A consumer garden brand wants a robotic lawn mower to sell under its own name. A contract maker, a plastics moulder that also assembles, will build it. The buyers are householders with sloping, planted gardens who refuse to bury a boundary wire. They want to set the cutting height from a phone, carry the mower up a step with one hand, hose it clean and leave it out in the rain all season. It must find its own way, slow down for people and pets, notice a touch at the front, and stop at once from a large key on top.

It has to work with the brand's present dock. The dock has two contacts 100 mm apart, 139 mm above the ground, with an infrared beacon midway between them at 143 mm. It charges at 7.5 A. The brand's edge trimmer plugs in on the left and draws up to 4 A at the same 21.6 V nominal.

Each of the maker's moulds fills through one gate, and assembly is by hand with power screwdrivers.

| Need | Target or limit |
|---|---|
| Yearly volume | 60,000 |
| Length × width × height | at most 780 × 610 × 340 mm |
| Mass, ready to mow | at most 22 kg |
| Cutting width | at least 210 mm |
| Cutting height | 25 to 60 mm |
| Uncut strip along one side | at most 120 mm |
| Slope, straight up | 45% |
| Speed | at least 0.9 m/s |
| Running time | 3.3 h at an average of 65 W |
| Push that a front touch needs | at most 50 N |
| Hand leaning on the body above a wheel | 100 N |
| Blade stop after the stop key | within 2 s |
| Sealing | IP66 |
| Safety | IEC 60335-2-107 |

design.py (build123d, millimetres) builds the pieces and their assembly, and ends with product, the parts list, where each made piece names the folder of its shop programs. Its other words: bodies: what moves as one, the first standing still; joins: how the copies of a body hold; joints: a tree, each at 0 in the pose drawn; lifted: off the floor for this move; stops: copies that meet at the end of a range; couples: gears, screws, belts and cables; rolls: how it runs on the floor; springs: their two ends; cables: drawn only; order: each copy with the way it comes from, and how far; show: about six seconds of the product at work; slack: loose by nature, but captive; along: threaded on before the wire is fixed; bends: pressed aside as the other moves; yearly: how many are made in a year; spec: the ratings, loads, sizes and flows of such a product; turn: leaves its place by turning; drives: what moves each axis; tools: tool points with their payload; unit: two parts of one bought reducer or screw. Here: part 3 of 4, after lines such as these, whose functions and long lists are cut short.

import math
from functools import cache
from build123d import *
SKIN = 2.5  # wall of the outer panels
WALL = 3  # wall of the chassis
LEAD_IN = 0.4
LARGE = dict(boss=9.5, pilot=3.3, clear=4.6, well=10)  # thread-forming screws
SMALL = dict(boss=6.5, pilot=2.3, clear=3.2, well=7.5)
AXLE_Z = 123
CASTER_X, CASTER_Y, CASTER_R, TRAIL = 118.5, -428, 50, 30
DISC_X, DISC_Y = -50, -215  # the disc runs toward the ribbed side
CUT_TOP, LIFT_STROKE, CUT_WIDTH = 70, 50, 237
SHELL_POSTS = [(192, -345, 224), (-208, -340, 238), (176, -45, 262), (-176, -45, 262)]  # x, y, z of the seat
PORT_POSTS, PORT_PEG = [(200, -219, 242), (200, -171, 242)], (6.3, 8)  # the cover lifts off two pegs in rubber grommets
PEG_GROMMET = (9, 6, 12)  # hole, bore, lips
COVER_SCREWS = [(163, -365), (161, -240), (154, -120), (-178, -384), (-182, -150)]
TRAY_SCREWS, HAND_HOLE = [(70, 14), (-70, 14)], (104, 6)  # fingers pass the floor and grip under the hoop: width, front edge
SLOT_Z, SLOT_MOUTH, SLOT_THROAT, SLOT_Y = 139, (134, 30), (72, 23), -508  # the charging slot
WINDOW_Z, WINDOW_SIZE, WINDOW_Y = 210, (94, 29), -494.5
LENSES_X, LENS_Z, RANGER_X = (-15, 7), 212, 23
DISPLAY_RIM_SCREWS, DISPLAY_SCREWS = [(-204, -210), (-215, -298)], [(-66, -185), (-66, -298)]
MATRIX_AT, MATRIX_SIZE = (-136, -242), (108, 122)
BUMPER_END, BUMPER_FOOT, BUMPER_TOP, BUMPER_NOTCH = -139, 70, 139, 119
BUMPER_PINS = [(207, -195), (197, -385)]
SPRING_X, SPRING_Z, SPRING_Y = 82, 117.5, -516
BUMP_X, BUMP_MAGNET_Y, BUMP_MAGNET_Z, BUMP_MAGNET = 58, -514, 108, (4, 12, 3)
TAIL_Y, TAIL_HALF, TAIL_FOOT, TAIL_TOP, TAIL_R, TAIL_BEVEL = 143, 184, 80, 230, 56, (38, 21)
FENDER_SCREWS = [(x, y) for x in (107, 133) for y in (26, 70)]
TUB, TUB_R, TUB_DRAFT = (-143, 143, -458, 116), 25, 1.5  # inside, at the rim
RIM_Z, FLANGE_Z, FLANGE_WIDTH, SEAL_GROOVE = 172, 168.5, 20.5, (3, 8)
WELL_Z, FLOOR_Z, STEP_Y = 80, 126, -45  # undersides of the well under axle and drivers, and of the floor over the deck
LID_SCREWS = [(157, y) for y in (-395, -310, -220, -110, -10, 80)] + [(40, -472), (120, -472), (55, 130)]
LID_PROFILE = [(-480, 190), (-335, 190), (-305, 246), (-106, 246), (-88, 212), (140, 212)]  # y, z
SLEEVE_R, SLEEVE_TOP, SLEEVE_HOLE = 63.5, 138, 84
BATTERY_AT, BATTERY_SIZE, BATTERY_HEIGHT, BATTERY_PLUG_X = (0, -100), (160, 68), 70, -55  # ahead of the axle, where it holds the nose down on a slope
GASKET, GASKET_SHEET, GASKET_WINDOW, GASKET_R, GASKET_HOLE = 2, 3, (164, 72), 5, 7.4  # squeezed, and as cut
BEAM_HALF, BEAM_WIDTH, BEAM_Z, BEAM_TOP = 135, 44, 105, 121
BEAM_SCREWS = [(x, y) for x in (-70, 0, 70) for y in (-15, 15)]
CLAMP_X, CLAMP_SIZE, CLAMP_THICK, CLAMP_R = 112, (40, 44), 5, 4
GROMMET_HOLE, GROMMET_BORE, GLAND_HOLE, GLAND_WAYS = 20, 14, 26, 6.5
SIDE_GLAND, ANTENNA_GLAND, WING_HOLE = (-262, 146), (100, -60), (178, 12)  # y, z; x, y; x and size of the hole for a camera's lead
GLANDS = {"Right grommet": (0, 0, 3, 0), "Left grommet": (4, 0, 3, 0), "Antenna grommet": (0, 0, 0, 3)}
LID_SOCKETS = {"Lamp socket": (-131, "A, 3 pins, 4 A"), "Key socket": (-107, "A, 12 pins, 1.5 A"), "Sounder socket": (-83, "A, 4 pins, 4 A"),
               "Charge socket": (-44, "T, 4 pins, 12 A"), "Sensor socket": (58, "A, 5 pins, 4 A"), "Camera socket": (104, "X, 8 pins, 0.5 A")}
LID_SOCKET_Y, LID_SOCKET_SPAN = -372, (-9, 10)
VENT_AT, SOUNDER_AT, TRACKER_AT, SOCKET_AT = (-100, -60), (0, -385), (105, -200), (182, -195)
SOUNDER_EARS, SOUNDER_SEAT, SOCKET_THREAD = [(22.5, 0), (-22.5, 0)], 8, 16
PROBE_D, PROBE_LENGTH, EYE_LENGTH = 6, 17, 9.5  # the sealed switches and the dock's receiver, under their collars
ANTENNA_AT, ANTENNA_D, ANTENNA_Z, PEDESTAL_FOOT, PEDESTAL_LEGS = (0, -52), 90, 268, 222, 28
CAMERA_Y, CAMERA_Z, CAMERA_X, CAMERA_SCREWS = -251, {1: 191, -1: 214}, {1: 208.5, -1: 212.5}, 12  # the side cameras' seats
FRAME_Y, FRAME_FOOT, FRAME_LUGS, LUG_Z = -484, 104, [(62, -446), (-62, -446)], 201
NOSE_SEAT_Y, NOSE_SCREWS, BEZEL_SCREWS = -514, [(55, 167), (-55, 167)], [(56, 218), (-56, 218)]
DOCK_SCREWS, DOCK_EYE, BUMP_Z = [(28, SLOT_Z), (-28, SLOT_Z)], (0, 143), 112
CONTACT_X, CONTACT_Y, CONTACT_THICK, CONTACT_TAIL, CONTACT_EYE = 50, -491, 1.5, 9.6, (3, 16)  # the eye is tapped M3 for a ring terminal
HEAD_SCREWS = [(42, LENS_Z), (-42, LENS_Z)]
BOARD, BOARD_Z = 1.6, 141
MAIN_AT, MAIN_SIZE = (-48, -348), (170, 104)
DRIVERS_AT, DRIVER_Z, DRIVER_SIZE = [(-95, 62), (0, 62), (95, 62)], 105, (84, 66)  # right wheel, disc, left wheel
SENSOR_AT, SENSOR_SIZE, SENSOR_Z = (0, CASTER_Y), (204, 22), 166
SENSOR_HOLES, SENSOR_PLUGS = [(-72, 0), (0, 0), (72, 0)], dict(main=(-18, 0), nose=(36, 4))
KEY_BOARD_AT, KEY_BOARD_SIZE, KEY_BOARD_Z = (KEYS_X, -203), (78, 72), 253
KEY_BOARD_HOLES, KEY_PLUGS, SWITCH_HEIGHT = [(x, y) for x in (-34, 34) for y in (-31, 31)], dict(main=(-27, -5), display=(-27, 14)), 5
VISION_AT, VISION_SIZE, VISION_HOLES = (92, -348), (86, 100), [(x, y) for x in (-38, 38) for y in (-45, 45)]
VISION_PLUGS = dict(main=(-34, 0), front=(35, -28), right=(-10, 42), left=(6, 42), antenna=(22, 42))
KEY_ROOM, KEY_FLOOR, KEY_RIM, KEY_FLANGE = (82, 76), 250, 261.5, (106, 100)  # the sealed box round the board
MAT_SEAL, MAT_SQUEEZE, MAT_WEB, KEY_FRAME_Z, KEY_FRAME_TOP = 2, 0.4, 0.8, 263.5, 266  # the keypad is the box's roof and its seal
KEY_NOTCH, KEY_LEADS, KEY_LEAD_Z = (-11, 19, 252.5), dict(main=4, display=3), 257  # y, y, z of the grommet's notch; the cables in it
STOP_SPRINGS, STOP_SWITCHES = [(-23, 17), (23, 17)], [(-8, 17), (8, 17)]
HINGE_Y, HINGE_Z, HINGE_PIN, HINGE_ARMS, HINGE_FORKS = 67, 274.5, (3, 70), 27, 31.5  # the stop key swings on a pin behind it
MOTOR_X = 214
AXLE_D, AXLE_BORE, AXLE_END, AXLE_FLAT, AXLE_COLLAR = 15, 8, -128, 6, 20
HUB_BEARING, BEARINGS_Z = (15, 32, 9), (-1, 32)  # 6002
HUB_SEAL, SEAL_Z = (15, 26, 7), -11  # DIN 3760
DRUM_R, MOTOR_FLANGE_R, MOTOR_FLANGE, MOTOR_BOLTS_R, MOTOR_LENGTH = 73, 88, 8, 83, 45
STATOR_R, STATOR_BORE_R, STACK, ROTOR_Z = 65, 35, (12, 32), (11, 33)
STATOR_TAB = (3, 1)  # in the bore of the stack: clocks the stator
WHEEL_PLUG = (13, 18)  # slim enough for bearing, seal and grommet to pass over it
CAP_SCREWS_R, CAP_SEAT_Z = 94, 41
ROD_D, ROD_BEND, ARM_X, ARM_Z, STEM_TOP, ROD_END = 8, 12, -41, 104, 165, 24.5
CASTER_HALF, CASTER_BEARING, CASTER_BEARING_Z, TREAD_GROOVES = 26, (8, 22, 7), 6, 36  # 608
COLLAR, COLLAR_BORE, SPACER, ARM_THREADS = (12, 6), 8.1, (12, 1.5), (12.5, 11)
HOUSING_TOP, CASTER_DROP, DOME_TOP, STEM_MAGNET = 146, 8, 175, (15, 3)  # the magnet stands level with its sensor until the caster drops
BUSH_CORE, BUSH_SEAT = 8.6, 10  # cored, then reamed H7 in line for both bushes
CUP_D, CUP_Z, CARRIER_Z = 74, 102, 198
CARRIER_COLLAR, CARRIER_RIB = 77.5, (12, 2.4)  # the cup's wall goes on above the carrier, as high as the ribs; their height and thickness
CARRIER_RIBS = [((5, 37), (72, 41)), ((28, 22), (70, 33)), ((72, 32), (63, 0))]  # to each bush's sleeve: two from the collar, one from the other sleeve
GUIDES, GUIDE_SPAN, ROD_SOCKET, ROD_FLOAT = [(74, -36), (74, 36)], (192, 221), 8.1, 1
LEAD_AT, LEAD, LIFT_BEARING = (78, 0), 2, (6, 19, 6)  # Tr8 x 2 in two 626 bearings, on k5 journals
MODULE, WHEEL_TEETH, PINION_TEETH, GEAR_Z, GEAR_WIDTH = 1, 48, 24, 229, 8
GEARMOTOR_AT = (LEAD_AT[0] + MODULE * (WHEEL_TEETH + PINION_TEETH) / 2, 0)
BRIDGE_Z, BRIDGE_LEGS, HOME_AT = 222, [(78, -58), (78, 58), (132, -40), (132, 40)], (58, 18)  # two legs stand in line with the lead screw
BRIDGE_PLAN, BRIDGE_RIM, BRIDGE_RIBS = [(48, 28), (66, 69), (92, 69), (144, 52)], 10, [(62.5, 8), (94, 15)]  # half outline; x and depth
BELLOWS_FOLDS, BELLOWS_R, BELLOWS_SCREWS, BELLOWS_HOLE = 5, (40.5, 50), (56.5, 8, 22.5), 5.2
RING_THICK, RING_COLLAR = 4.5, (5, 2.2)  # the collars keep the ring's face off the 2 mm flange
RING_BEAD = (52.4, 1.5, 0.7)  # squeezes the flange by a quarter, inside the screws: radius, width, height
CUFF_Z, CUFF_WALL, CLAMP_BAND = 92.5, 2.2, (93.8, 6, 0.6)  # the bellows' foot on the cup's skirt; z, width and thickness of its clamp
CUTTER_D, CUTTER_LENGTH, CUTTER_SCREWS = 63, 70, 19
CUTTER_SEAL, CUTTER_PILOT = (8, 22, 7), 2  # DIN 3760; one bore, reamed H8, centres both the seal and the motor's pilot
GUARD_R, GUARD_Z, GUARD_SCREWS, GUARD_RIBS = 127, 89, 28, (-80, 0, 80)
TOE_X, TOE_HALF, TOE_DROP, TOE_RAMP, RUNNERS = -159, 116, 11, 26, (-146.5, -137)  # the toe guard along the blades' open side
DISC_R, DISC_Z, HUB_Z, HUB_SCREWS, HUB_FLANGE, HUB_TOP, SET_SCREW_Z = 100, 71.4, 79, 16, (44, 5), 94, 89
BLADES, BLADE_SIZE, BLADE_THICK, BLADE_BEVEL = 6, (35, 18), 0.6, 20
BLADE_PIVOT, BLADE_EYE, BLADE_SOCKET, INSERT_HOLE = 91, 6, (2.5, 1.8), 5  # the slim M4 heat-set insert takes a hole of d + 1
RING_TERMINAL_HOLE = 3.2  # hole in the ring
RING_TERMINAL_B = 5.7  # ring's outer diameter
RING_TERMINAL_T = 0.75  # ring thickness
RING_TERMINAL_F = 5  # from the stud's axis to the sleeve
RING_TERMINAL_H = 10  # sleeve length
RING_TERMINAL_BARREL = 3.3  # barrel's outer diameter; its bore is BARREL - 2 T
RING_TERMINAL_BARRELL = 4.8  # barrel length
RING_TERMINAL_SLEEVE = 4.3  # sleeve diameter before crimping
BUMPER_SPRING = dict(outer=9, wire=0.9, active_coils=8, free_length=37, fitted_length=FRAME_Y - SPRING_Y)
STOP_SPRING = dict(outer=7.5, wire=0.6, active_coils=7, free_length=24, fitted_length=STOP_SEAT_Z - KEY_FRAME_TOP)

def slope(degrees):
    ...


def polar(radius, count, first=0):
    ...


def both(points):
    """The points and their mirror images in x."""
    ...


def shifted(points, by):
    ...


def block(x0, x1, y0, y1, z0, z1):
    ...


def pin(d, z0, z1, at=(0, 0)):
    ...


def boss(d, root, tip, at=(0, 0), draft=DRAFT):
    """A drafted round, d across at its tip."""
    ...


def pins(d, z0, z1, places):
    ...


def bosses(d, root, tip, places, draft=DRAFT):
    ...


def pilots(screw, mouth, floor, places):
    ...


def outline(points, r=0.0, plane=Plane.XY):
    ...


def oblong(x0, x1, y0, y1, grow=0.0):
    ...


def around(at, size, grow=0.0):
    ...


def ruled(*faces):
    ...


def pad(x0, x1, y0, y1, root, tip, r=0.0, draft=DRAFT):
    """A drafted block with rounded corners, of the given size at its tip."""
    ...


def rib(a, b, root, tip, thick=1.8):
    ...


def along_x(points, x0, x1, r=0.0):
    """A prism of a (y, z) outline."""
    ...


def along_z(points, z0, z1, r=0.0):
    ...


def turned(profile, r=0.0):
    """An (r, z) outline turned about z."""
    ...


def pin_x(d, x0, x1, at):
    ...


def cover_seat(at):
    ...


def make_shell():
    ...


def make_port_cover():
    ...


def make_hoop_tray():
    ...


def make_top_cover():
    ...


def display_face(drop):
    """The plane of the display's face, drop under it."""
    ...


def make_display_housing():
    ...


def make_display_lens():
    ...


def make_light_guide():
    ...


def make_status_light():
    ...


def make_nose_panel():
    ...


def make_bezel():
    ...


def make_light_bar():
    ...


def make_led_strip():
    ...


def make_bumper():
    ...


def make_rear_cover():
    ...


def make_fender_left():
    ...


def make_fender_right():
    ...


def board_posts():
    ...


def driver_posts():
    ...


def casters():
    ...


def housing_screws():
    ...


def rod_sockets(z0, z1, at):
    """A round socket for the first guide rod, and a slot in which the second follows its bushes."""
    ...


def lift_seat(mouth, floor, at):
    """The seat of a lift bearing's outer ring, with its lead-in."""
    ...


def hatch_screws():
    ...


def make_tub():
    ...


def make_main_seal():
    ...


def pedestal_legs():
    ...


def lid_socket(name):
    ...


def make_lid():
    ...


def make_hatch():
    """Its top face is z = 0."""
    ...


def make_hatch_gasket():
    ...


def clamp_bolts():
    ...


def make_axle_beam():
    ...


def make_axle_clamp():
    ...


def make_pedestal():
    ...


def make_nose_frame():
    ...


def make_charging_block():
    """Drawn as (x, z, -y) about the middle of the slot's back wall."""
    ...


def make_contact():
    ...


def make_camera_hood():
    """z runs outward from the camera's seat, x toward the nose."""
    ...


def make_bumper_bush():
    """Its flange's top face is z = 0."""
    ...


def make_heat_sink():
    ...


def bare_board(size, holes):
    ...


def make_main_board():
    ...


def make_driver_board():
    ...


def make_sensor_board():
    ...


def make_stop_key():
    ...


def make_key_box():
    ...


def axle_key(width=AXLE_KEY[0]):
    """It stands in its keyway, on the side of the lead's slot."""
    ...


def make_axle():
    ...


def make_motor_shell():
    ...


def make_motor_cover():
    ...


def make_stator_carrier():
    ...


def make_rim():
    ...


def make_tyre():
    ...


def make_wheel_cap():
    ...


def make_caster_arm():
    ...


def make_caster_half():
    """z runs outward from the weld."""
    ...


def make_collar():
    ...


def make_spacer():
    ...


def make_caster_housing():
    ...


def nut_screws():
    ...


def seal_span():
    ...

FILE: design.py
@cache
def cup_blank():
    top, (low, high), guard_screws = CARRIER_Z + WALL, GUIDE_SPAN, polar(GUARD_SCREWS, 4, 45)
    skirt, crest, (_, seal, _) = GUARD_Z + WALL, top + CARRIER_RIB[0], CUTTER_SEAL
    with BuildPart() as part:
        # the cup under its ribbed carrier; its skirt takes the bellows' cuff and backs the guard
        add(boss(CUP_D, top, skirt))
        add(boss(CUP_D - 2 * SKIN, skirt - 1, CUP_Z), mode=Mode.SUBTRACT)
        with BuildSketch(Plane.XY.offset(CARRIER_Z)):
            Circle(44)
            add(outline([(10, -42), (84, -46), (93, -14), (93, 14), (84, 46), (10, 42)], 6))
        extrude(amount=WALL)
        add([boss(CARRIER_COLLAR, top, crest), boss(CARRIER_RIB[1] + 1, top, crest, CARRIER_RIBS[-1][1])])
        add([rib(*[(x, k * y) for x, y in ends], top, crest, CARRIER_RIB[1]) for ends in CARRIER_RIBS for k in (1, -1)])
        add(boss(CUP_D - 2 * SKIN, crest + 2, CUP_Z + WALL), mode=Mode.SUBTRACT)
        # sleeves for the guide bushes
        add(bosses(15, top, high, GUIDES) + bosses(15, CARRIER_Z, low, GUIDES))
        add(bosses(BUSH_CORE, low, high, GUIDES, 0.6), mode=Mode.SUBTRACT)
        # seats of the lead nut and the home magnet
        add(bosses(SMALL["boss"], CARRIER_Z, CARRIER_Z - 6, nut_screws()))
        add([pin(10.4, CARRIER_Z - 7, top + 1, LEAD_AT), pin(6.1, top - 2, top + 1, HOME_AT), *pilots(SMALL, top, CARRIER_Z - 6, nut_screws())], mode=Mode.SUBTRACT)
        # the shaft seal's seat, and the screws of the motor and the guard
        add([boss(seal + 5, CUP_Z, seal_span()[0]), *bosses(SMALL["boss"], CUP_Z, skirt, guard_screws)])
        add(boss(seal - 1.2, seal_span()[0], CUP_Z + WALL), mode=Mode.SUBTRACT)
        add(pins(4.5, CUP_Z - 1, CUP_Z + 4, polar(CUTTER_SCREWS, 4)) + pilots(SMALL, skirt, CUP_Z, guard_screws), mode=Mode.SUBTRACT)
    return part.part


def make_cup():
    r, mouth = CUTTER_SEAL[1] / 2, seal_span()[0]
    with BuildPart() as part:
        add(cup_blank())
        add(pins(BUSH_SEAT, *GUIDE_SPAN, GUIDES), mode=Mode.SUBTRACT)
        add(turned([(0, mouth), (r + LEAD_IN, mouth), (r, mouth + LEAD_IN), (r, CUP_Z + WALL), (0, CUP_Z + WALL)]), mode=Mode.SUBTRACT)
    return part.part


def bellows_profile():
    """(r, z): the outside from the top flange down to the foot, then the inside back up."""
    (inner, outer), top, foot, web = BELLOWS_R, SLEEVE_TOP - WALL, CUP_Z, 1.0
    pitch = (top - 2 - foot) / BELLOWS_FOLDS
    roots = [top - 2 - (k + 0.5) * pitch for k in range(BELLOWS_FOLDS)]
    outside = [p for z in roots for p in ((outer, z + pitch / 2 - web - 0.2), (inner + web, z + 0.5), (inner + web, z - 0.5), (outer, z - pitch / 2 + web + 0.2))]
    inside = [p for z in roots[::-1] for p in ((outer - web, z - pitch / 2 + 0.3), (inner, z - 0.4 - web), (inner, z + 0.4 + web), (outer - web, z + pitch / 2 - 0.3))]
    bore = CUP_D / 2 - 0.2
    bead = [(bore + CUFF_WALL, CLAMP_BAND[0]), (bore + CUFF_WALL + 0.8, CLAMP_BAND[0]), (bore + CUFF_WALL + 0.8, CUFF_Z)]  # keeps the clamp in its groove
    cuff = [(outer, foot - 2), (bore + CUFF_WALL, foot - 2), *bead, (bore, CUFF_Z), (bore + 0.2, foot), (outer - web, foot)]
    return [(60, top), (60, top - 2), (outer, top - 2), *outside, *cuff], [*inside, (outer - web, top)]


def make_bellows():
    outside, inside = bellows_profile()
    with BuildPart() as part:
        add(turned(outside + inside))
        add(pins(BELLOWS_HOLE, SLEEVE_TOP - 6, SLEEVE_TOP, polar(*BELLOWS_SCREWS)), mode=Mode.SUBTRACT)
    return part.part


def make_bellows_ring():
    r, width, height = RING_BEAD
    with BuildPart() as part:
        with BuildSketch(Plane.XZ):
            Polygon((BELLOWS_R[1] + 1, 0), (60, 0), (59.9, RING_THICK), (BELLOWS_R[1] + 1.1, RING_THICK), align=None)
        revolve(axis=Axis.Z)
        add(turned([(r - width / 2 - 0.2, RING_THICK), (r + width / 2 + 0.2, RING_THICK), (r + width / 2, RING_THICK + height), (r - width / 2, RING_THICK + height)]))
        add(bosses(RING_COLLAR[0], RING_THICK, RING_THICK + RING_COLLAR[1], polar(*BELLOWS_SCREWS)))
        with Locations(*polar(*BELLOWS_SCREWS)):
            Hole(SMALL["clear"] / 2)
    return part.part


def make_guard():
    top, low, end = GUARD_Z + WALL, CUT_TOP - TOE_DROP, TOE_HALF - 4
    skid = along_x([(-end, CUT_TOP), (TOE_RAMP - end, low), (end - TOE_RAMP, low), (end, CUT_TOP)], TOE_X - 5, RUNNERS[-1] + 3)
    with BuildPart() as part:
        # a dish whose skirt comes down to the blades, with a wing toward the ribbed side
        add([boss(2 * GUARD_R, low, top, draft=5), pad(TOE_X + 3, -40, -TOE_HALF, TOE_HALF, low, top, 8, 5)])
        add([boss(2 * (GUARD_R - SKIN), low - 1, GUARD_Z, draft=5), pad(TOE_X + 3 + SKIN, -40, SKIN - TOE_HALF, TOE_HALF - SKIN, low - 1, GUARD_Z, 8 - SKIN, 5)],
            mode=Mode.SUBTRACT)
        # the wing's wall and two runners go on below the blades: they keep toes out, and their ramps ride over the ground
        add([rib((x, -TOE_HALF + 0.5), (x, TOE_HALF - 0.5), top - 1, low, 1.8) for x in RUNNERS])
        add([rib((TOE_X, y), (RUNNERS[-1], y), top - 1, low) & pad(TOE_X + 4, -40, -TOE_HALF, TOE_HALF, low, top, draft=5) for y in GUARD_RIBS])
        add(block(-200, 200, -200, 200, low - 2, CUT_TOP) - skid, mode=Mode.SUBTRACT)
        add([Rot(Z=45 * k + 22.5) * rib((46, 0), (GUARD_R - 6, 0), top - 1, top + 5) for k in range(8)])
        add([Rot(Z=45 * k + 22.5) * rib((27, 0), (64, 0), top - 1, GUARD_Z - 4) for k in range(8)])
        add([rib((TOE_X + 6, y), (-80, y), top - 1, top + 5) for y in GUARD_RIBS])
        add([pin(48, GUARD_Z - 1, top + 1)] + pins(SMALL["clear"], GUARD_Z - 1, top + 1, polar(GUARD_SCREWS, 4, 45)), mode=Mode.SUBTRACT)
    return part.part


def hub_profile():
    """(r, z) of the outside, from the top down."""
    flange, thick = HUB_FLANGE
    return [(8.5, HUB_TOP), (9, HUB_TOP - 0.5), (9, HUB_Z + thick), (flange / 2, HUB_Z + thick), (flange / 2, HUB_Z), (6.95, HUB_Z), (6.95, HUB_Z - 2.5),
            (6.45, HUB_Z - WALL)]


def make_disc_hub():
    profile = hub_profile()
    with BuildPart() as part:
        add(turned([(ROD_D / 2, HUB_TOP - LEAD_IN), (ROD_D / 2 + LEAD_IN, HUB_TOP), *profile, (ROD_D / 2, profile[-1][1])]))
        add(pins(4, HUB_Z - 1, HUB_Z + 6, polar(HUB_SCREWS, 3, 60)) + [pin_x(4, 0, 12, (0, SET_SCREW_Z))], mode=Mode.SUBTRACT)
    return part.part


def make_disc():
    pivots = polar(BLADE_PIVOT, BLADES)
    with BuildPart() as part:
        with BuildSketch(Plane.XZ):
            Polygon((7, HUB_Z - WALL), (52, HUB_Z - WALL), (64, DISC_Z), (DISC_R - 1, DISC_Z), (DISC_R, DISC_Z + 9), (DISC_R - 2, DISC_Z + 9),
                    (DISC_R - 3, DISC_Z + WALL), (64.5, DISC_Z + WALL), (52.5, HUB_Z), (7, HUB_Z), align=None)
        revolve(axis=Axis.Z)
        add(bosses(10.5, DISC_Z + 1, DISC_Z + 9, pivots))
        add(pins(INSERT_HOLE, DISC_Z - 1, DISC_Z + 7, pivots) + pins(4.5, 70, 80, polar(HUB_SCREWS, 3, 60)), mode=Mode.SUBTRACT)
    return part.part


def make_disc_cover():
    foot = CUT_TOP + 0.5
    with BuildPart() as part:
        with BuildSketch(Plane.XZ):
            Polygon((2.25, foot), (54, foot), (56.9, foot + 1.5), (57, foot + 3.4), (55, foot + 3.4), (53.5, foot + 2), (6, foot + 2), (5.8, HUB_Z - WALL),
                    (2.25, HUB_Z - WALL), align=None)
        revolve(axis=Axis.Z)
    return part.part


def blade_span():
    """Heel and tip along x from the pivot: the tip's corners sweep the cutting width."""
    tip = round(math.sqrt((CUT_WIDTH / 2) ** 2 - (BLADE_SIZE[1] / 2) ** 2) - BLADE_PIVOT, 1)
    return tip - BLADE_SIZE[0], tip


def make_blade():
    half, run = BLADE_SIZE[1] / 2, BLADE_THICK / slope(BLADE_BEVEL)
    with BuildPart() as part:
        add(along_x([(-half, 0), (half, 0), (half - run, BLADE_THICK), (run - half, BLADE_THICK)], *blade_span()))
        Hole(BLADE_EYE / 2)
    return part.part


def blade_screw_profile():
    """(r, z) from the head's face to the tip; z = 0 is the shoulder that seats on the insert, with a relief under it."""
    shoulder = CUT_TOP - DISC_Z
    return [(0, shoulder - 2), (4, shoulder - 2), (4.5, shoulder - 1.5), (4.5, shoulder), (2.75, shoulder), (2.75, 0), (1.55, 0), (1.55, 1.2), (2, 1.2), (2, 6), (0, 6)]


def make_blade_screw():
    with BuildPart() as part:
        add(turned(blade_screw_profile()))
        with BuildSketch(Plane.XY.offset(blade_screw_profile()[0][1])):
            RegularPolygon(BLADE_SOCKET[0] / 2, 6, major_radius=False)
        extrude(amount=BLADE_SOCKET[1], mode=Mode.SUBTRACT)
    return part.part


def gearmotor_screws():
    return shifted(polar(11, 4, 45), GEARMOTOR_AT)


def make_bridge():
    top, plan = BRIDGE_Z + WALL, outline(BRIDGE_PLAN + [(x, -y) for x, y in BRIDGE_PLAN[::-1]], 8)
    level = lambda inset, z: Pos(Z=z) * Face(plan.outer_wire().offset_2d(-inset) if inset else plan.outer_wire())
    with BuildPart() as part:
        # a ribbed tray on four hollow legs
        add(ruled(level(0, BRIDGE_Z), level(0.2, top + BRIDGE_RIM)))
        add(ruled(level(2.5, top), level(2.3, top + BRIDGE_RIM + 1)), mode=Mode.SUBTRACT)
        add(bosses(14.5, BRIDGE_Z, BOARD_Z, BRIDGE_LEGS))
        add([rib((x, -54), (x, 54), BRIDGE_Z, BRIDGE_Z - depth, 2) for x, depth in BRIDGE_RIBS])
        add([rib((BRIDGE_RIBS[0][0] - 1, y), (BRIDGE_RIBS[1][0] + 1, y), BRIDGE_Z, BRIDGE_Z - BRIDGE_RIBS[0][1] + 0.5, 2) for y in (-53, 53)])
        add(bosses(LARGE["well"], top + 0.5, BOARD_Z + WALL, BRIDGE_LEGS), mode=Mode.SUBTRACT)
        add(pins(LARGE["clear"], BOARD_Z - 1, BOARD_Z + 4, BRIDGE_LEGS), mode=Mode.SUBTRACT)
        # sockets for the guide rods and the home switch
        add([*bosses(13.5, top, top + 6, GUIDES), boss(10.5, BRIDGE_Z, BRIDGE_Z - 8, HOME_AT)])
        add([*rod_sockets(BRIDGE_Z - 1, top + 3.3, (0, 0)), pin(PROBE_D + 0.1, BRIDGE_Z - 9, top + 1, HOME_AT)], mode=Mode.SUBTRACT)
        # the lead screw's bearing
        add(boss(24.5, BRIDGE_Z, BRIDGE_Z - LIFT_BEARING[2], LEAD_AT))
        add(lift_seat(BRIDGE_Z - LIFT_BEARING[2], BRIDGE_Z, LEAD_AT).fuse(pin(14, BRIDGE_Z - 1, top + 1, LEAD_AT)), mode=Mode.SUBTRACT)
        # the gear motor's pilot and screws
        add([pin(16.1, BRIDGE_Z - 1, top + 1, GEARMOTOR_AT), *pins(3.4, BRIDGE_Z - 1, top + 1, gearmotor_screws())], mode=Mode.SUBTRACT)
    return part.part


def spur_gear(teeth, hub):
    """20 degree involute teeth with 0.15 of backlash, a thin web, and a D-bore for a 6 mm shaft."""
    pitch = MODULE * teeth / 2
    base, root, tip = pitch * math.cos(math.radians(20)), pitch - 1.25 * MODULE, pitch + MODULE
    roll = lambda r: math.tan(math.acos(min(base / r, 1))) - math.acos(min(base / r, 1))
    half = lambda r: (math.pi * MODULE / 2 - 0.15) / (2 * pitch) + roll(pitch) - roll(r)
    spot = lambda r, angle: Vector(r * math.cos(angle), r * math.sin(angle))
    edges = []
    for k in range(teeth):
        mid, step = 2 * math.pi * k / teeth, 2 * math.pi / teeth
        rising, falling = ([spot(r, mid + way * half(r)) for r in (root, pitch, tip)] for way in (-1, 1))
        edges += [Edge.make_three_point_arc(*rising), Edge.make_line(rising[-1], falling[-1]), Edge.make_three_point_arc(*falling[::-1]),
                  Edge.make_line(falling[0], spot(root, mid + step - half(root)))]
    with BuildPart() as part:
        extrude(Face(Wire(edges)), GEAR_WIDTH, dir=(0, 0, 1))
        add(turned([(hub + 0.2, WALL), (root - 2.2, WALL), (root - 2, GEAR_WIDTH), (hub, GEAR_WIDTH)]), mode=Mode.SUBTRACT)
        add(pin(6.06, 0, GEAR_WIDTH) - block(2.53, 4, -4, 4, 0, GEAR_WIDTH), mode=Mode.SUBTRACT)
    return part.part


def make_lift_wheel():
    return spur_gear(WHEEL_TEETH, 6.4)


def make_lift_pinion():
    return spur_gear(PINION_TEETH, 5.4)


def coil(spring):
    with BuildPart() as part:
        Cylinder(spring["outer"] / 2, spring["fitted_length"], align=(Align.CENTER, Align.CENTER, Align.MIN))
        Hole(spring["outer"] / 2 - spring["wire"])
    return part.part


def make_bumper_spring():
    return coil(BUMPER_SPRING)


def make_stop_spring():
    return coil(STOP_SPRING)

# ================================================================ bought parts
def revolved(profile, *cuts):
    with BuildPart() as part:
        with BuildSketch(Plane.XZ):
            Polygon(*profile, align=None)
        revolve(axis=Axis.Z)
        if cuts:
            add(list(cuts), mode=Mode.SUBTRACT)
    return part.part


def hexagon(flats, z0, z1):
    return along_z(polar(flats / math.sqrt(3), 6), z0, z1)


def tapping_screw(d, length):
    head, high = {4.2: (8, 3.5), 2.9: (5.5, 2.4)}[d]
    cross = [Rot(Z=a) * block(-0.25 * head, 0.25 * head, -0.1 * d, 0.1 * d, 0.45 * high, high) for a in (0, 90)]
    return revolved([(0, -length), (0.1 * d, -length), (d / 2, 0.8 * d - length), (d / 2, 0), (head / 2, 0), (head / 2, 0.58 * high), (0.325 * head, high), (0, high)],
                    cross[0].fuse(cross[1]))


def cap_screw(d, length):
    return revolved([(0, -length), (d / 2, -length), (d / 2, 0), (0.85 * d, 0), (0.85 * d, d), (0, d)], hexagon(0.8 * d, d / 2, d))


def button_screw(d, length):
    return revolved([(0, -length), (d / 2, -length), (d / 2, 0), (0.95 * d, 0), (0.95 * d, 0.1 * d), (0.8 * d, 0.3 * d), (0.4 * d, 0.55 * d), (0, 0.55 * d)],
                    hexagon(0.62 * d, 0.2 * d, d))


def make_set_screw():
    return revolved(oblong(0, 2, -5, 0), hexagon(2, -2, 0))


def make_lock_nut():
    with BuildPart() as part:
        add(hexagon(13, 0, 6.8))
        add(boss(10.4, 6.8, 9.2, draft=20))
        Hole(4)
    return part.part


def ring(bore, outside, width):
    return revolved(oblong(bore / 2, outside / 2, 0, width))


def bearing(bore, outside, width):
    """Inner ring and outer ring."""
    split = bore + 0.32 * (outside - bore)
    return ring(bore, split, width), ring(split + 0.6, outside, width)


def lip_seal(bore, outside, width):
    """DIN 3760 A; the air side is z = 0."""
    r, o = bore / 2, outside / 2
    return revolved([(r + 1, 0), (o, 0), (o, width), (o - 1.5, width), (o - 1.5, 1.5), (r + 2.2, 1.5), (r + 2.2, width - 1.5), (r + 0.8, width - 1.5), (r, width - 3),
                     (r + 1, width - 4.5)])


def make_o_ring():
    with BuildPart() as part:
        Torus(DRUM_R - 0.8, 1)
    return part.part


def make_plain_bush():
    """As supplied, oversize for its 10 H7 seat; the bore is as fitted."""
    return revolved([(4.03, -9), (4.7, -9), (5.02, -8.2), (5.02, 0), (7.5, 0), (7.5, 1), (4.03, 1)])


def grommet(hole, squeeze, *ways):
    """For a wall from z = 0 to WALL."""
    r = hole / 2
    return revolved([(0, -2), (r + 0.8, -2), (r + 1 + squeeze, 0), (r + squeeze, 0), (r + squeeze, WALL), (r + 2.5, WALL), (r + 2.5, WALL + 2), (0, WALL + 2)], *ways)


def gland(name):
    return grommet(GLAND_HOLE, 0.85, *(pin(d, -3, 6, at) for d, at in zip(GLANDS[name], polar(GLAND_WAYS, 4)) if d))


def make_hub_plug():
    barbs = [(11.4, -3.6), (12.1, -2.4), (11.6, -2.2), (12.1, -1), (11.6, -0.8), (11.6, 0)]
    return revolved([(0, 1.1), (10, 1.1), (10, -3.6), *barbs, (16, 0), (15.5, 1.3), (8, 2.3), (0, 2.3)])


def make_peg_grommet():
    hole, bore, lips = (d / 2 for d in PEG_GROMMET)
    return revolved([(bore, -1.5), (hole + 0.6, -1.5), (lips - 0.5, 0), (hole + 0.1, 0), (hole + 0.1, WALL), (lips, WALL), (lips, WALL + 2),
                     (bore + 0.6, WALL + 2), (bore, WALL + 1.4)])


def make_box_grommet():
    """It slides down into the key box's notch, and the keypad's seal runs over it."""
    (front, rear, sill), inner = KEY_NOTCH, -KEY_ROOM[0] / 2
    with BuildPart() as part:
        add(block(inner - SKIN, inner + 0.2, front - 0.4, rear + 0.4, sill - 0.3, KEY_RIM))
        add([block(x, x + 1.4, front - 2, rear + 2, sill - 1.5, KEY_RIM) for x in (inner - SKIN - 1.4, inner + 0.2)])
        add([pin_x(d, inner - 5, inner + 3, (KEY_PLUGS[name][1], KEY_LEAD_Z)) for name, d in KEY_LEADS.items()], mode=Mode.SUBTRACT)
    return part.part


def make_bellows_clamp():
    (z, width, thick), r = CLAMP_BAND, CUP_D / 2 + CUFF_WALL - 0.5
    with BuildPart() as part:
        add([turned(oblong(r, r + thick, z, z + width)), block(r + thick / 2, r + 4, -4, 4, z, z + width)])
        add(block(r + thick, r + 4 - thick, thick - 4, 4 - thick, z, z + width), mode=Mode.SUBTRACT)
    return part.part


def make_wheel_plug():
    """Its spigot goes into the axle's bore, from z = 0 upward."""
    r, length = WHEEL_PLUG[0] / 2, WHEEL_PLUG[1]
    return revolved([(0, 6 - length), (r - 1.5, 6 - length), (r - 1.5, -length), (r - 0.5, -length), (r, 0.5 - length), (r, 0), (AXLE_BORE / 2 - 0.03, 0),
                     (AXLE_BORE / 2 - 0.03, 9), (AXLE_BORE / 2 - 0.6, 10), (0, 10)], block(-0.6, 0.6, r - 2, r - 0.7, -length, 6 - length))


def make_lid_socket():
    """Its flange seals under the lid, at z = 0."""
    (tail, face), r = LID_SOCKET_SPAN, SOCKET_THREAD / 2
    return revolved([(0, tail), (r, tail), (r, -3), (10, -3), (10, 0), (r, 0), (r, face - 0.4), (r - 0.4, face), (6, face), (6, 1), (4.2, 1),
                     (4.2, face - 0.5), (0, face - 0.5)], block(-0.45, 0.45, 3.85, 5, 1, face))


def make_ring_terminal_terminal():
    with BuildPart() as terminal:
        with BuildSketch():
            Circle(RING_TERMINAL_B / 2)
            with Locations((RING_TERMINAL_F / 2 - 0.1, 0)):
                Rectangle(RING_TERMINAL_F - 0.2, 0.85 * RING_TERMINAL_BARREL)  # the neck, which runs into the barrel
            Circle(RING_TERMINAL_HOLE / 2, mode=Mode.SUBTRACT)
        extrude(amount=RING_TERMINAL_T)
        with BuildSketch(Plane.YZ.offset(RING_TERMINAL_F - 0.8)):
            with Locations((0, RING_TERMINAL_BARREL / 2)):
                Circle(RING_TERMINAL_BARREL / 2)
                Circle(RING_TERMINAL_BARREL / 2 - RING_TERMINAL_T, mode=Mode.SUBTRACT)
        extrude(amount=RING_TERMINAL_BARRELL)
    return terminal.part


def make_ring_terminal_sleeve():
    with BuildPart() as sleeve:
        with BuildSketch(Plane.YZ.offset(RING_TERMINAL_F)):
            with Locations((0, RING_TERMINAL_BARREL / 2)):
                Circle(RING_TERMINAL_SLEEVE / 2)
                Circle(RING_TERMINAL_BARREL / 2 + 0.03, mode=Mode.SUBTRACT)
        extrude(amount=RING_TERMINAL_H)
        fillet(sleeve.edges().filter_by(GeomType.CIRCLE).group_by(Axis.X)[-1].sort_by(SortBy.RADIUS)[-1], 0.2)
    return sleeve.part


def make_hinge_pin():
    r, end = HINGE_PIN[0] / 2, HINGE_PIN[1]
    return revolved([(0, 0), (r - 0.3, 0), (r, 0.3), (r, end - 0.3), (r - 0.3, end), (0, end)])


def make_push_on_ring():
    return revolved([(2.96, 1), (5.5, 0), (7.5, 0), (7.5, 0.25), (5.5, 0.25), (2.96, 1.25)], *(Rot(Z=60 * k) * block(2, 5, -0.4, 0.4, 0, 2) for k in range(6)))


def make_vent():
    return revolved([(0, -WALL - 3), (5.8, -WALL - 3), (6.4, -WALL), (6, -WALL), (6, 0), (9, 0), (9, 4), (7, 6), (0, 6)])


def make_stator():
    low, high = STACK
    with BuildPart() as part:
        add(turned([(STATOR_BORE_R, low), (STATOR_R, low), (STATOR_R, high), (STATOR_BORE_R + 0.5, high), (STATOR_BORE_R, high - 0.5)]))
        add(block(-STATOR_TAB[0] / 2, STATOR_TAB[0] / 2, -STATOR_BORE_R - 1, STATOR_TAB[1] - STATOR_BORE_R, low, high - 0.5))
        add([Rot(Z=360 / 27 * k) * block(42, STATOR_R + 1, -0.9, 0.9, low, high) for k in range(27)], mode=Mode.SUBTRACT)
        add([Rot(Z=360 / 27 * (k + 0.5)) * block(43, STATOR_R - 3, -4, 4, low - 4, high + 3) for k in range(27)])  # coils
        add([block(-8, 8, 22, 42, low - 3.4, low - 0.5), block(-8, 8, 22, 28, low - 1, low + 7.5), block(-8, 8, 37, 41, low - 1, low + 1)])  # Hall board and terminals
    return part.part


def make_rotor():
    with BuildPart() as part:
        add(turned(oblong(DRUM_R - 4, DRUM_R, *ROTOR_Z)))
        add([Rot(Z=12 * k) * block(STATOR_R + 0.7, DRUM_R - 3.5, -6, 6, ROTOR_Z[0] + 1, ROTOR_Z[1] - 1) for k in range(30)])  # magnets
    return part.part


def make_cutting_motor():
    r, spigot = CUTTER_D / 2, CUTTER_SEAL[1] / 2 - 0.015
    return revolved([(4.1, -CUTTER_PILOT), (spigot - LEAD_IN, -CUTTER_PILOT), (spigot, LEAD_IN - CUTTER_PILOT), (spigot, 0), (r, 0),
                     (r, CUTTER_LENGTH - 3), (r - 3, CUTTER_LENGTH), (0, CUTTER_LENGTH), (0, 40.2), (4.1, 40.2)],
                    *(pin(4, 0, 8, at) for at in polar(CUTTER_SCREWS, 4)))


def make_cutting_shaft():
    end = HUB_Z - WALL - CUP_Z - WALL
    return revolved([(0, end), (3.4, end), (4, end + 1.5), (4, 40), (0, 40)], block(3.5, 5, -4, 4, end + 8, end + 18), pin(4, end, end + 9))


def make_gearmotor():
    return revolved([(3.05, 2), (8, 2), (8, 0), (14, 0), (14, -33), (13.85, -33), (13.85, -83), (0, -83), (0, -10.1), (3.05, -10.1)],
                    *(pin(3, -5.5, 0, at) for at in polar(11, 4, 45)))


def make_gearmotor_shaft():
    return revolved(oblong(0, 3, -10, 18), block(2.5, 4, -4, 4, GEAR_Z - BRIDGE_Z, 18))


def make_lead_screw():
    low, high, top = FLOOR_Z + WALL + 1, BRIDGE_Z - LIFT_BEARING[2], GEAR_Z + GEAR_WIDTH
    return revolved([(0, low), (3, low), (3, low + LIFT_BEARING[2]), (4, low + LIFT_BEARING[2]), (4, high), (3, high), (3, top), (0, top)],
                    block(2.5, 4, -4, 4, GEAR_Z, top), pin(3, top - 7, top))


def make_lead_nut():
    return revolved([(4.1, -11.5), (5.1, -11.5), (5.1, 0), (11, 0), (11, 3.5), (4.1, 3.5)], *(pin(3.5, 0, 4, (0, k * 8)) for k in (1, -1)))


def probe(length):
    """A sealed sensor; its collar stands on z = 0."""
    r = PROBE_D / 2
    return revolved([(0, -length), (r, -length), (r, 0), (r + 0.75, 0), (r + 0.75, 1), (0, 1)])


def make_sounder():
    with BuildPart() as part:
        add(turned([(0, 0), (18, 0), (18, 20), (16, 22), (0, 22)]))
        with BuildSketch(Plane.XY.offset(SOUNDER_SEAT)):
            SlotCenterToCenter(math.dist(*SOUNDER_EARS), 8)
            with Locations(*SOUNDER_EARS):
                Circle(SMALL["clear"] / 2, mode=Mode.SUBTRACT)
        extrude(amount=2)
    return part.part


def socket_nut(flats, thick):
    with BuildPart() as part:
        add(hexagon(flats, 0, thick))
        Hole(SOCKET_THREAD / 2)
    return part.part


def make_battery():
    with BuildPart() as part:
        with BuildSketch():
            RectangleRounded(*BATTERY_SIZE, 4)
        extrude(amount=BATTERY_HEIGHT)
        add(block(*around((BATTERY_PLUG_X, 0), (22, 14)), BATTERY_HEIGHT, BATTERY_HEIGHT + 8))  # keyed socket
    return part.part


def make_vision_computer():
    with BuildPart() as part:
        add(bare_board(VISION_SIZE, VISION_HOLES))
        add([block(-16, 16, -16, 16, BOARD, 5), block(-28, 22, -48, -38, BOARD, 4.6)])  # processor; radio modules
        add([block(*around(at, (9, 7)), BOARD, 8) for at in VISION_PLUGS.values()])
    return part.part


def make_front_camera():
    """Drawn as (x, z, -y) about the middle of its seat."""
    with BuildPart() as part:
        add([block(-35, 35, -12, 12, -13, 0), block(-47, 47, -5, 5, -2, 0)])
        add([pin(12, 0, 13, (x, 0)) for x in LENSES_X] + [block(RANGER_X - 3.5, RANGER_X + 3.5, -6.5, 6.5, 0, 13)])
        add([pin(7, 12, 13, (x, 0)) for x in LENSES_X] + [pin(SMALL["clear"], -3, 1, (x, 0)) for x, _ in HEAD_SCREWS], mode=Mode.SUBTRACT)
    return part.part


def make_side_camera():
    with BuildPart() as part:
        add([block(-17, 17, -12, 12, 0, 2), block(-7, 7, -7, 7, 2, 8), pin(10, 8, 10.8)])
        add([pin(SMALL["clear"], 0, 2, (k * CAMERA_SCREWS, 0)) for k in (1, -1)], mode=Mode.SUBTRACT)
    return part.part


def make_matrix():
    """Its board's top face is z = 0."""
    with BuildPart() as part:
        add([block(*around((0, 0), MATRIX_SIZE), -BOARD, 0), block(*around((0, 0), MATRIX_SIZE, -8), 0, 2.2), block(-6, 6, -36, -28, -6, -BOARD)])
    return part.part


def make_socket():
    with BuildPart() as part:
        add([block(-10, 10, -10, 10, 0, 22), pin(SOCKET_THREAD, -10, 0), pin_x(17, 10, 22, (0, 12))])
        add(pin_x(13, 14, 22, (0, 12)), mode=Mode.SUBTRACT)
    return part.part


def flat(size, thick, r):
    with BuildPart() as part:
        with BuildSketch():
            RectangleRounded(*size, r)
        extrude(amount=thick)
    return part.part


# ================================================================ places
SIDES = (1, -1)  # left, right
DOWN, NOSEWARD, TAILWARD = Rot(X=180), Rot(X=90), Rot(X=-90)  # where a piece's +z points
HUBS = [Pos(Z=AXLE_Z) * Rot(Z=turn) * Plane.YZ.offset(MOTOR_X).location for turn in (0, 180)]
STEMS = [Pos(x, y) for x, y in casters()]
ROLLERS = [stem * Pos(0, TRAIL, CASTER_R) * Rot(Y=90) for stem in STEMS]
DECK = Pos(DISC_X, DISC_Y)
PIVOTS = [DECK * Rot(Z=360 / BLADES * k) * Pos(BLADE_PIVOT, 0) for k in range(BLADES)]
CAMERAS = [Plane((side * CAMERA_X[side], CAMERA_Y, CAMERA_Z[side]), x_dir=(0, -1, 0), z_dir=(side, 0, 0)).location for side in SIDES]
BOARD_TOP, DRIVER_TOP, HATCH_Z = BOARD_Z + BOARD, DRIVER_Z + BOARD, FLOOR_Z - GASKET


def at_z(places, z):
    return [Pos(p[0], p[1], z) for p in places]


def at_y(places, y):
    return [Pos(x, y, z) for x, z in places]


def tub_wall(z):
    """How far the tub's wall has drawn in at a height."""
    return (RIM_Z - z) * slope(TUB_DRAFT)


KEYS = Pos(*KEY_BOARD_AT)
SIDE_GLANDS = [Pos(side * (TUB[1] - tub_wall(SIDE_GLAND[1])), *SIDE_GLAND) * Rot(Y=90 * side) * Rot(Z=90) for side in SIDES]
SOCKET_SEATS = {name: Pos(*lid_socket(name), LID_PROFILE[0][1] - WALL) for name in LID_SOCKETS}
TERMINALS = [Pos(side * CONTACT_X, CONTACT_Y + CONTACT_EYE[1], SLOT_Z + CONTACT_THICK / 2) * Rot(Z=90 - 90 * side) for side in SIDES]
RING_Z, BUMP_MAGNETS = SLEEVE_TOP - WALL - RING_COLLAR[1] - RING_THICK, at_z(both([(BUMP_X, BUMP_MAGNET_Y)]), BUMP_MAGNET_Z - BUMP_MAGNET[2])

if __name__ == "__main__":
    large, small, short_small = tapping_screw(4.2, 13), tapping_screw(2.9, 9.5), tapping_screw(2.9, 6.5)
    beam_screw, long_large, long_small = tapping_screw(4.2, 32), tapping_screw(4.2, 16), tapping_screw(2.9, 13)
    clamp_bolt, m4_long, m4_short, m3 = cap_screw(5, 20), button_screw(4, 10), button_screw(4, 8), button_screw(3, 8)
    hub_inner, hub_outer = bearing(*HUB_BEARING)
    caster_inner, caster_outer = bearing(*CASTER_BEARING)
    lift_inner, lift_outer = bearing(*LIFT_BEARING)
    axle, carrier, stator, rotor, motor_shell, motor_cover = make_axle(), make_stator_carrier(), make_stator(), make_rotor(), make_motor_shell(), make_motor_cover()
    rim, tyre, cap, hub_seal, o_ring, clamp = make_rim(), make_tyre(), make_wheel_cap(), lip_seal(*HUB_SEAL), make_o_ring(), make_axle_clamp()
    arm, half, collar, spacer, housing, plug = make_caster_arm(), make_caster_half(), make_collar(), make_spacer(), make_caster_housing(), make_hub_plug()
    bush, lock_nut, shim, switch = make_plain_bush(), make_lock_nut(), ring(8.1, 12, 1), probe(PROBE_LENGTH)
    stem_magnet, bump_magnet, key, wheel_plug = revolved(oblong(0, STEM_MAGNET[0] / 2, 0, STEM_MAGNET[1])), ring(*BUMP_MAGNET), axle_key(), make_wheel_plug()
    lid_nut, peg_grommet = socket_nut(19, 3), make_peg_grommet()
    terminal, sleeve, terminal_screw = make_ring_terminal_terminal(), make_ring_terminal_sleeve(), button_screw(3, 4)
    m3_washer, m4_washer = ring(3.2, 7, 0.5), ring(4.3, 9, 0.8)
    axle_grommet = grommet(GROMMET_HOLE, 0.2, pin(GROMMET_BORE, -3, 6))
    blade, blade_screw, rod = make_blade(), make_blade_screw(), revolved(oblong(0, ROD_D / 2, 0, BRIDGE_Z + 6 - FLOOR_Z - WALL))
    insert = revolved(oblong(2, 2.5, -6, 0))
    driver, hood, side_camera, side_glass, contact = make_driver_board(), make_camera_hood(), make_side_camera(), revolved(oblong(0, 6.5, 0, 1)), make_contact()
    bumper_spring, stop_spring, bumper_bush = make_bumper_spring(), make_stop_spring(), make_bumper_bush()
    hub_bearings = [hub * Pos(Z=z) for hub in HUBS for z in BEARINGS_Z]
    caster_bearings = [roller * turn * Pos(Z=CASTER_BEARING_Z) for roller in ROLLERS for turn in (Rot(), DOWN)]
    lift_bearings = [DECK * Pos(*LEAD_AT, z) for z in (FLOOR_Z + WALL + 1, BRIDGE_Z - LIFT_BEARING[2])]
    bearing_face, nut_z = CASTER_BEARING_Z + CASTER_BEARING[2], HOUSING_TOP + 1 + CASTER_DROP

    assembly = Compound(children=[
        Pos() * make_tub(),  # Tub-1
        Pos() * make_main_seal(),  # Main seal-1
        Pos() * make_lid(),  # Lid-1
        *[p * large for p in at_z(both(LID_SCREWS), RIM_Z + WALL)],  # Lid screw
        *[Pos(side * (TUB[1] - tub_wall(AXLE_Z)), 0, AXLE_Z) * Rot(Y=90 * side) * axle_grommet for side in SIDES],  # Axle grommet
        SIDE_GLANDS[0] * gland("Left grommet"),  # Left grommet-1
        SIDE_GLANDS[1] * gland("Right grommet"),  # Right grommet-1
        Pos(*ANTENNA_GLAND, LID_PROFILE[-1][1] - WALL) * gland("Antenna grommet"),  # Antenna grommet-1
        SOCKET_SEATS["Lamp socket"] * make_lid_socket(),  # Lamp socket-1
        SOCKET_SEATS["Key socket"] * make_lid_socket(),  # Key socket-1
        SOCKET_SEATS["Sounder socket"] * make_lid_socket(),  # Sounder socket-1
        SOCKET_SEATS["Charge socket"] * make_lid_socket(),  # Charge socket-1
        SOCKET_SEATS["Sensor socket"] * make_lid_socket(),  # Sensor socket-1
        SOCKET_SEATS["Camera socket"] * make_lid_socket(),  # Camera socket-1
        *[seat * Pos(Z=WALL) * lid_nut for seat in SOCKET_SEATS.values()],  # Lid nut
        *[Pos(x, y, z - WALL) * peg_grommet for x, y, z in PORT_POSTS],  # Peg grommet
        Pos(*VENT_AT, LID_PROFILE[-1][1]) * make_vent(),  # Pressure vent-1
        Pos(*SOUNDER_AT, LID_PROFILE[0][1]) * make_sounder(),  # Sounder-1
        *[p * small for p in at_z(shifted(SOUNDER_EARS, SOUNDER_AT), LID_PROFILE[0][1] + SOUNDER_SEAT + 2)],  # Sounder screw
        Pos(*SOCKET_AT, FLANGE_Z) * make_socket(),  # Accessory socket-1
        Pos(*SOCKET_AT, FLANGE_Z - WALL) * DOWN * socket_nut(22, 5),  # Socket nut-1
        Pos(*ANTENNA_AT) * make_pedestal(),  # Antenna pedestal-1
        *[p * large for p in at_z(pedestal_legs(), PEDESTAL_FOOT + WALL)],  # Pedestal screw
        Pos(*ANTENNA_AT, ANTENNA_Z) * revolved([(0, 0), (ANTENNA_D / 2, 0), (ANTENNA_D / 2, 16), (38, 22), (0, 24)]),  # Satellite antenna-1
        Pos(*BATTERY_AT, HATCH_Z) * make_battery(),  # Battery-1
        Pos(BATTERY_AT[0] + 20, BATTERY_AT[1], HATCH_Z + BATTERY_HEIGHT) * flat((100, 50), 3, 3),  # Battery pad-1
        Pos(*BATTERY_AT, HATCH_Z) * make_hatch_gasket(),  # Hatch gasket-1
        Pos(*BATTERY_AT, HATCH_Z) * make_hatch(),  # Battery hatch-1
        *[p * DOWN * long_large for p in at_z(hatch_screws(), HATCH_Z - WALL)],  # Hatch screw
        Pos(*MAIN_AT, BOARD_Z) * make_main_board(),  # Main board-1
        *[p * driver for p in at_z(DRIVERS_AT, DRIVER_Z)],  # Driver board
        Pos(*SENSOR_AT, SENSOR_Z) * make_sensor_board(),  # Sensor board-1
        Pos(*VISION_AT, BOARD_Z) * make_vision_computer(),  # Vision computer-1
        Pos(*VISION_AT, BOARD_Z + 5) * make_heat_sink(),  # Heat sink-1
        *[p * small for p in at_z(driver_posts(), DRIVER_TOP) + at_z(board_posts(), BOARD_TOP) + at_z(shifted(SENSOR_HOLES, SENSOR_AT), SENSOR_Z + BOARD)],  # Board screw
        *[p * side_camera for p in CAMERAS],  # Side camera
        *[p * hood for p in CAMERAS],  # Camera hood
        *[p * Pos(Z=11) * side_glass for p in CAMERAS],  # Side window
        *[p * Pos(k * CAMERA_SCREWS, 0, -WALL - 0.13) * DOWN * long_small for p in CAMERAS for k in SIDES],  # Camera screw

        Pos(Z=AXLE_Z) * make_axle_beam(),  # Axle beam-1
        *[p * beam_screw for p in at_z(BEAM_SCREWS, BEAM_TOP)],  # Beam screw
        *[p * clamp for p in at_z(both([(CLAMP_X, 0)]), AXLE_Z + AXLE_FLAT)],  # Axle clamp
        *[p * clamp_bolt for p in at_z(clamp_bolts(), AXLE_Z + AXLE_FLAT + CLAMP_THICK)],  # Clamp bolt
        *[hub * axle for hub in HUBS],  # Axle
        *[hub * Rot(Z=90) * carrier for hub in HUBS],  # Stator carrier
        *[hub * key for hub in HUBS],  # Axle key
        *[hub * Pos(Z=AXLE_END) * wheel_plug for hub in HUBS],  # Wheel plug
        *[hub * stator for hub in HUBS],  # Wheel stator
        *[hub * rotor for hub in HUBS],  # Wheel rotor
        *[p * hub_inner for p in hub_bearings],  # Hub bearing inner
        *[p * hub_outer for p in hub_bearings],  # Hub bearing outer
        *[hub * motor_shell for hub in HUBS],  # Motor shell
        *[hub * motor_cover for hub in HUBS],  # Motor cover
        *[hub * Pos(Z=SEAL_Z + 0.3) * hub_seal for hub in HUBS],  # Hub seal
        *[hub * Pos(Z=3.6) * o_ring for hub in HUBS],  # Motor O ring
        *[hub * p * DOWN * m4_long for hub in HUBS for p in at_z(polar(MOTOR_BOLTS_R, 6), -4)],  # Motor screw
        *[hub * rim for hub in HUBS],  # Rim
        *[hub * p * m4_long for hub in HUBS for p in at_z(polar(MOTOR_BOLTS_R, 6, 30), MOTOR_FLANGE + WALL)],  # Rim screw
        *[hub * tyre for hub in HUBS],  # Tyre
        *[hub * cap for hub in HUBS],  # Wheel cap
        *[hub * p * DOWN * small for hub in HUBS for p in at_z(polar(CAP_SCREWS_R, 5, 63), CAP_SEAT_Z - SKIN)],  # Cap screw

        *[stem * housing for stem in STEMS],  # Caster housing
        *[p * DOWN * large for p in at_z(housing_screws(), FLOOR_Z - WALL)],  # Housing screw
        *[stem * p * bush for stem in STEMS for p in (Pos(Z=HOUSING_TOP), Pos(Z=FLOOR_Z - WALL) * DOWN)],  # Stem bush
        *[stem * arm for stem in STEMS],  # Caster arm
        *[p * collar for stem, roller in zip(STEMS, ROLLERS) for p in (stem * Pos(Z=FLOOR_Z - WALL - 1 - COLLAR[1]), roller * Pos(Z=-bearing_face - COLLAR[1]))],  # Collar
        *[stem * Pos(Z=nut_z) * lock_nut for stem in STEMS],  # Stem nut
        *[stem * Pos(Z=STEM_TOP) * stem_magnet for stem in STEMS],  # Stem magnet
        *[roller * turn * half for roller in ROLLERS for turn in (Rot(), Rot(Y=180))],  # Caster half
        *[roller * spacer for roller in ROLLERS],  # Caster spacer
        *[p * caster_inner for p in caster_bearings],  # Caster bearing inner
        *[p * caster_outer for p in caster_bearings],  # Caster bearing outer
        *[roller * Pos(Z=bearing_face) * shim for roller in ROLLERS],  # Shim
        *[roller * Pos(Z=bearing_face + 1) * lock_nut for roller in ROLLERS],  # Axle nut
        *[roller * Pos(Z=CASTER_HALF - 2) * plug for roller in ROLLERS],  # Hub plug

        *[DECK * p * rod for p in at_z(GUIDES, FLOOR_Z + WALL)],  # Guide rod
        DECK * make_bridge(),  # Lift bridge-1
        *[DECK * p * large for p in at_z(BRIDGE_LEGS, BOARD_Z + WALL)],  # Bridge screw
        *[p * lift_inner for p in lift_bearings],  # Lift bearing inner
        *[p * lift_outer for p in lift_bearings],  # Lift bearing outer
        DECK * Pos(*LEAD_AT) * make_lead_screw(),  # Lead screw-1
        DECK * Pos(*LEAD_AT, CARRIER_Z + WALL) * make_lead_nut(),  # Lead nut-1
        *[DECK * p * small for p in at_z(nut_screws(), CARRIER_Z + WALL + 3.5)],  # Nut screw
        DECK * Pos(*LEAD_AT, GEAR_Z) * make_lift_pinion(),  # Lift pinion-1
        DECK * Pos(*LEAD_AT, GEAR_Z + GEAR_WIDTH) * m3_washer,  # Pinion washer-1
        DECK * Pos(*LEAD_AT, GEAR_Z + GEAR_WIDTH + 0.5) * button_screw(3, 6),  # Pinion screw-1

        DECK * Pos(*GEARMOTOR_AT, GEAR_Z) * Rot(Z=180 / WHEEL_TEETH) * make_lift_wheel(),  # Lift wheel-1
        DECK * Pos(*GEARMOTOR_AT, GEAR_Z + GEAR_WIDTH) * Rot(Z=180 / WHEEL_TEETH) * make_push_on_ring(),  # Push on ring-1
        DECK * Pos(*GEARMOTOR_AT, BRIDGE_Z) * make_gearmotor(),  # Lift motor-1
        DECK * Pos(*GEARMOTOR_AT, BRIDGE_Z) * Rot(Z=180 / WHEEL_TEETH) * make_gearmotor_shaft(),  # Lift motor shaft-1
        *[DECK * p * m3 for p in at_z(gearmotor_screws(), BRIDGE_Z + WALL)],  # Lift motor screw
        DECK * Pos(*HOME_AT, BRIDGE_Z + WALL) * switch,  # Home switch-1
        DECK * Pos(*HOME_AT, CARRIER_Z + 1) * revolved(oblong(0, 3, 0, 3)),  # Home magnet-1
        DECK * make_cup(),  # Motor cup-1
        *[DECK * Pos(*at) * p * bush for at in GUIDES for p in (Pos(Z=GUIDE_SPAN[1]), Pos(Z=GUIDE_SPAN[0]) * DOWN)],  # Guide bush
        DECK * Pos(Z=seal_span()[1]) * DOWN * lip_seal(*CUTTER_SEAL),  # Cutter seal-1
        DECK * Pos(Z=CUP_Z + WALL) * make_cutting_motor(),  # Cutting motor-1
        DECK * Pos(Z=CUP_Z + WALL) * make_cutting_shaft(),  # Cutting motor shaft-1
        *[DECK * p * DOWN * m4_washer for p in at_z(polar(CUTTER_SCREWS, 4), CUP_Z)],  # Sealing washer
        *[DECK * p * DOWN * m4_long for p in at_z(polar(CUTTER_SCREWS, 4), CUP_Z - 0.8)],  # Cutter screw
        DECK * make_bellows(),  # Bellows-1
        DECK * make_bellows_clamp(),  # Bellows clamp-1
        DECK * Pos(Z=RING_Z) * make_bellows_ring(),  # Bellows ring-1
        *[DECK * p * DOWN * long_small for p in at_z(polar(*BELLOWS_SCREWS), RING_Z)],  # Bellows screw
        DECK * make_guard(),  # Blade guard-1
        *[DECK * p * DOWN * small for p in at_z(polar(GUARD_SCREWS, 4, 45), GUARD_Z)],  # Guard screw
        DECK * make_disc_hub(),  # Disc hub-1
        DECK * Pos(8.5, 0, SET_SCREW_Z) * Rot(Y=90) * make_set_screw(),  # Set screw-1
        DECK * make_disc(),  # Disc-1
        *[DECK * p * DOWN * m4_short for p in at_z(polar(HUB_SCREWS, 3, 60), HUB_Z - WALL)],  # Disc screw
        DECK * make_disc_cover(),  # Disc cover-1
        DECK * Pos(Z=CUT_TOP + 0.5) * DOWN * button_screw(4, 12),  # Centre screw-1
        *[p * Pos(Z=DISC_Z) * DOWN * insert for p in PIVOTS],  # Blade insert
        *[p * Pos(Z=CUT_TOP) * blade for p in PIVOTS],  # Blade
        *[p * Pos(Z=DISC_Z) * blade_screw for p in PIVOTS],  # Blade screw

        Pos() * make_nose_frame(),  # Nose frame-1
        *[p * large for p in at_z(FRAME_LUGS, LUG_Z + WALL)],  # Frame screw
        Pos() * make_nose_panel(),  # Nose panel-1
        Pos() * make_bezel(),  # Bezel-1
        *[p * TAILWARD * small for p in at_y(NOSE_SCREWS, NOSE_SEAT_Y + SKIN) + at_y(BEZEL_SCREWS, FRAME_Y + WALL) + at_y(HEAD_SCREWS, FRAME_Y + WALL + 2)],  # Nose screw
        Pos() * make_light_bar(),  # Light bar-1
        Pos() * make_led_strip(),  # LED strip-1
        Pos(0, WINDOW_Y, WINDOW_Z) * NOSEWARD * flat((WINDOW_SIZE[0] - 0.4, WINDOW_SIZE[1] - 0.4), 1.5, 3),  # Sensor window-1
        Pos(0, FRAME_Y + WALL, LENS_Z) * NOSEWARD * make_front_camera(),  # Front camera-1
        Pos(0, SLOT_Y, SLOT_Z) * NOSEWARD * make_charging_block(),  # Charging block-1
        *[p * NOSEWARD * long_small for p in at_y(DOCK_SCREWS, SLOT_Y - 3)],  # Dock screw
        Pos(DOCK_EYE[0], SLOT_Y, DOCK_EYE[1]) * TAILWARD * probe(EYE_LENGTH),  # Dock receiver-1
        *[Pos(side * CONTACT_X, CONTACT_Y, SLOT_Z - CONTACT_THICK / 2) * contact for side in SIDES],  # Charging contact
        *[p * terminal for p in TERMINALS],  # Ring terminal
        *[p * sleeve for p in TERMINALS],  # Terminal sleeve
        *[p * Pos(Z=RING_TERMINAL_T) * terminal_screw for p in TERMINALS],  # Terminal screw
        *[p * TAILWARD * switch for p in at_y(both([(BUMP_X, BUMP_Z)]), FRAME_Y + WALL)],  # Bump switch
        Pos() * make_bumper(),  # Bumper-1
        *[p * bump_magnet for p in BUMP_MAGNETS],  # Bump magnet
        *[p * DOWN * m3_washer for p in BUMP_MAGNETS],  # Magnet washer
        *[p * Pos(Z=-0.5) * DOWN * small for p in BUMP_MAGNETS],  # Magnet screw
        *[p * NOSEWARD * bumper_spring for p in at_y(both([(SPRING_X, SPRING_Z)]), FRAME_Y)],  # Bumper spring
        *[p * bumper_bush for p in at_z(both(BUMPER_PINS), BUMPER_TOP - WALL - 0.3)],  # Bumper bush
        *[p * DOWN * long_large for p in at_z(both(BUMPER_PINS), BUMPER_TOP - WALL - 2.3)],  # Bumper screw

        Pos() * make_rear_cover(),  # Rear cover-1
        Pos() * make_fender_left(),  # Left fender-1
        Pos() * make_fender_right(),  # Right fender-1
        *[p * long_large for p in at_z(both(FENDER_SCREWS), TAIL_TOP + WALL)],  # Fender screw
        Pos() * make_shell(),  # Shell-1
        Pos() * make_port_cover(),  # Port cover-1
        *[Pos(x, y, z - WALL) * DOWN * large for x, y, z in SHELL_POSTS],  # Shell screw
        Pos() * make_hoop_tray(),  # Hoop tray-1
        *[p * long_large for p in at_z(TRAY_SCREWS, TAIL_TOP + WALL)],  # Tray screw
        Pos() * make_top_cover(),  # Top cover-1
        *[Pos(*at, cover_seat(at) - SKIN) * DOWN * small for at in COVER_SCREWS + DISPLAY_RIM_SCREWS + DISPLAY_SCREWS],  # Cover screw
        Pos() * make_display_housing(),  # Display housing-1
        Pos() * make_display_lens(),  # Display lens-1
        Pos() * make_light_guide(),  # Light guide-1
        Pos() * make_status_light(),  # Status light-1
        display_face(4.65).location * make_matrix(),  # Dot matrix-1
        KEYS * make_stop_key(),  # Stop key-1
        KEYS * Pos(-HINGE_PIN[1] / 2, HINGE_Y, HINGE_Z) * Rot(Y=90) * make_hinge_pin(),  # Hinge pin-1
        *[KEYS * p * stop_spring for p in at_z(STOP_SPRINGS, KEY_FRAME_TOP)],  # Stop spring
        KEYS * make_key_box(),  # Key box-1
        KEYS * make_box_grommet(),  # Box grommet-1
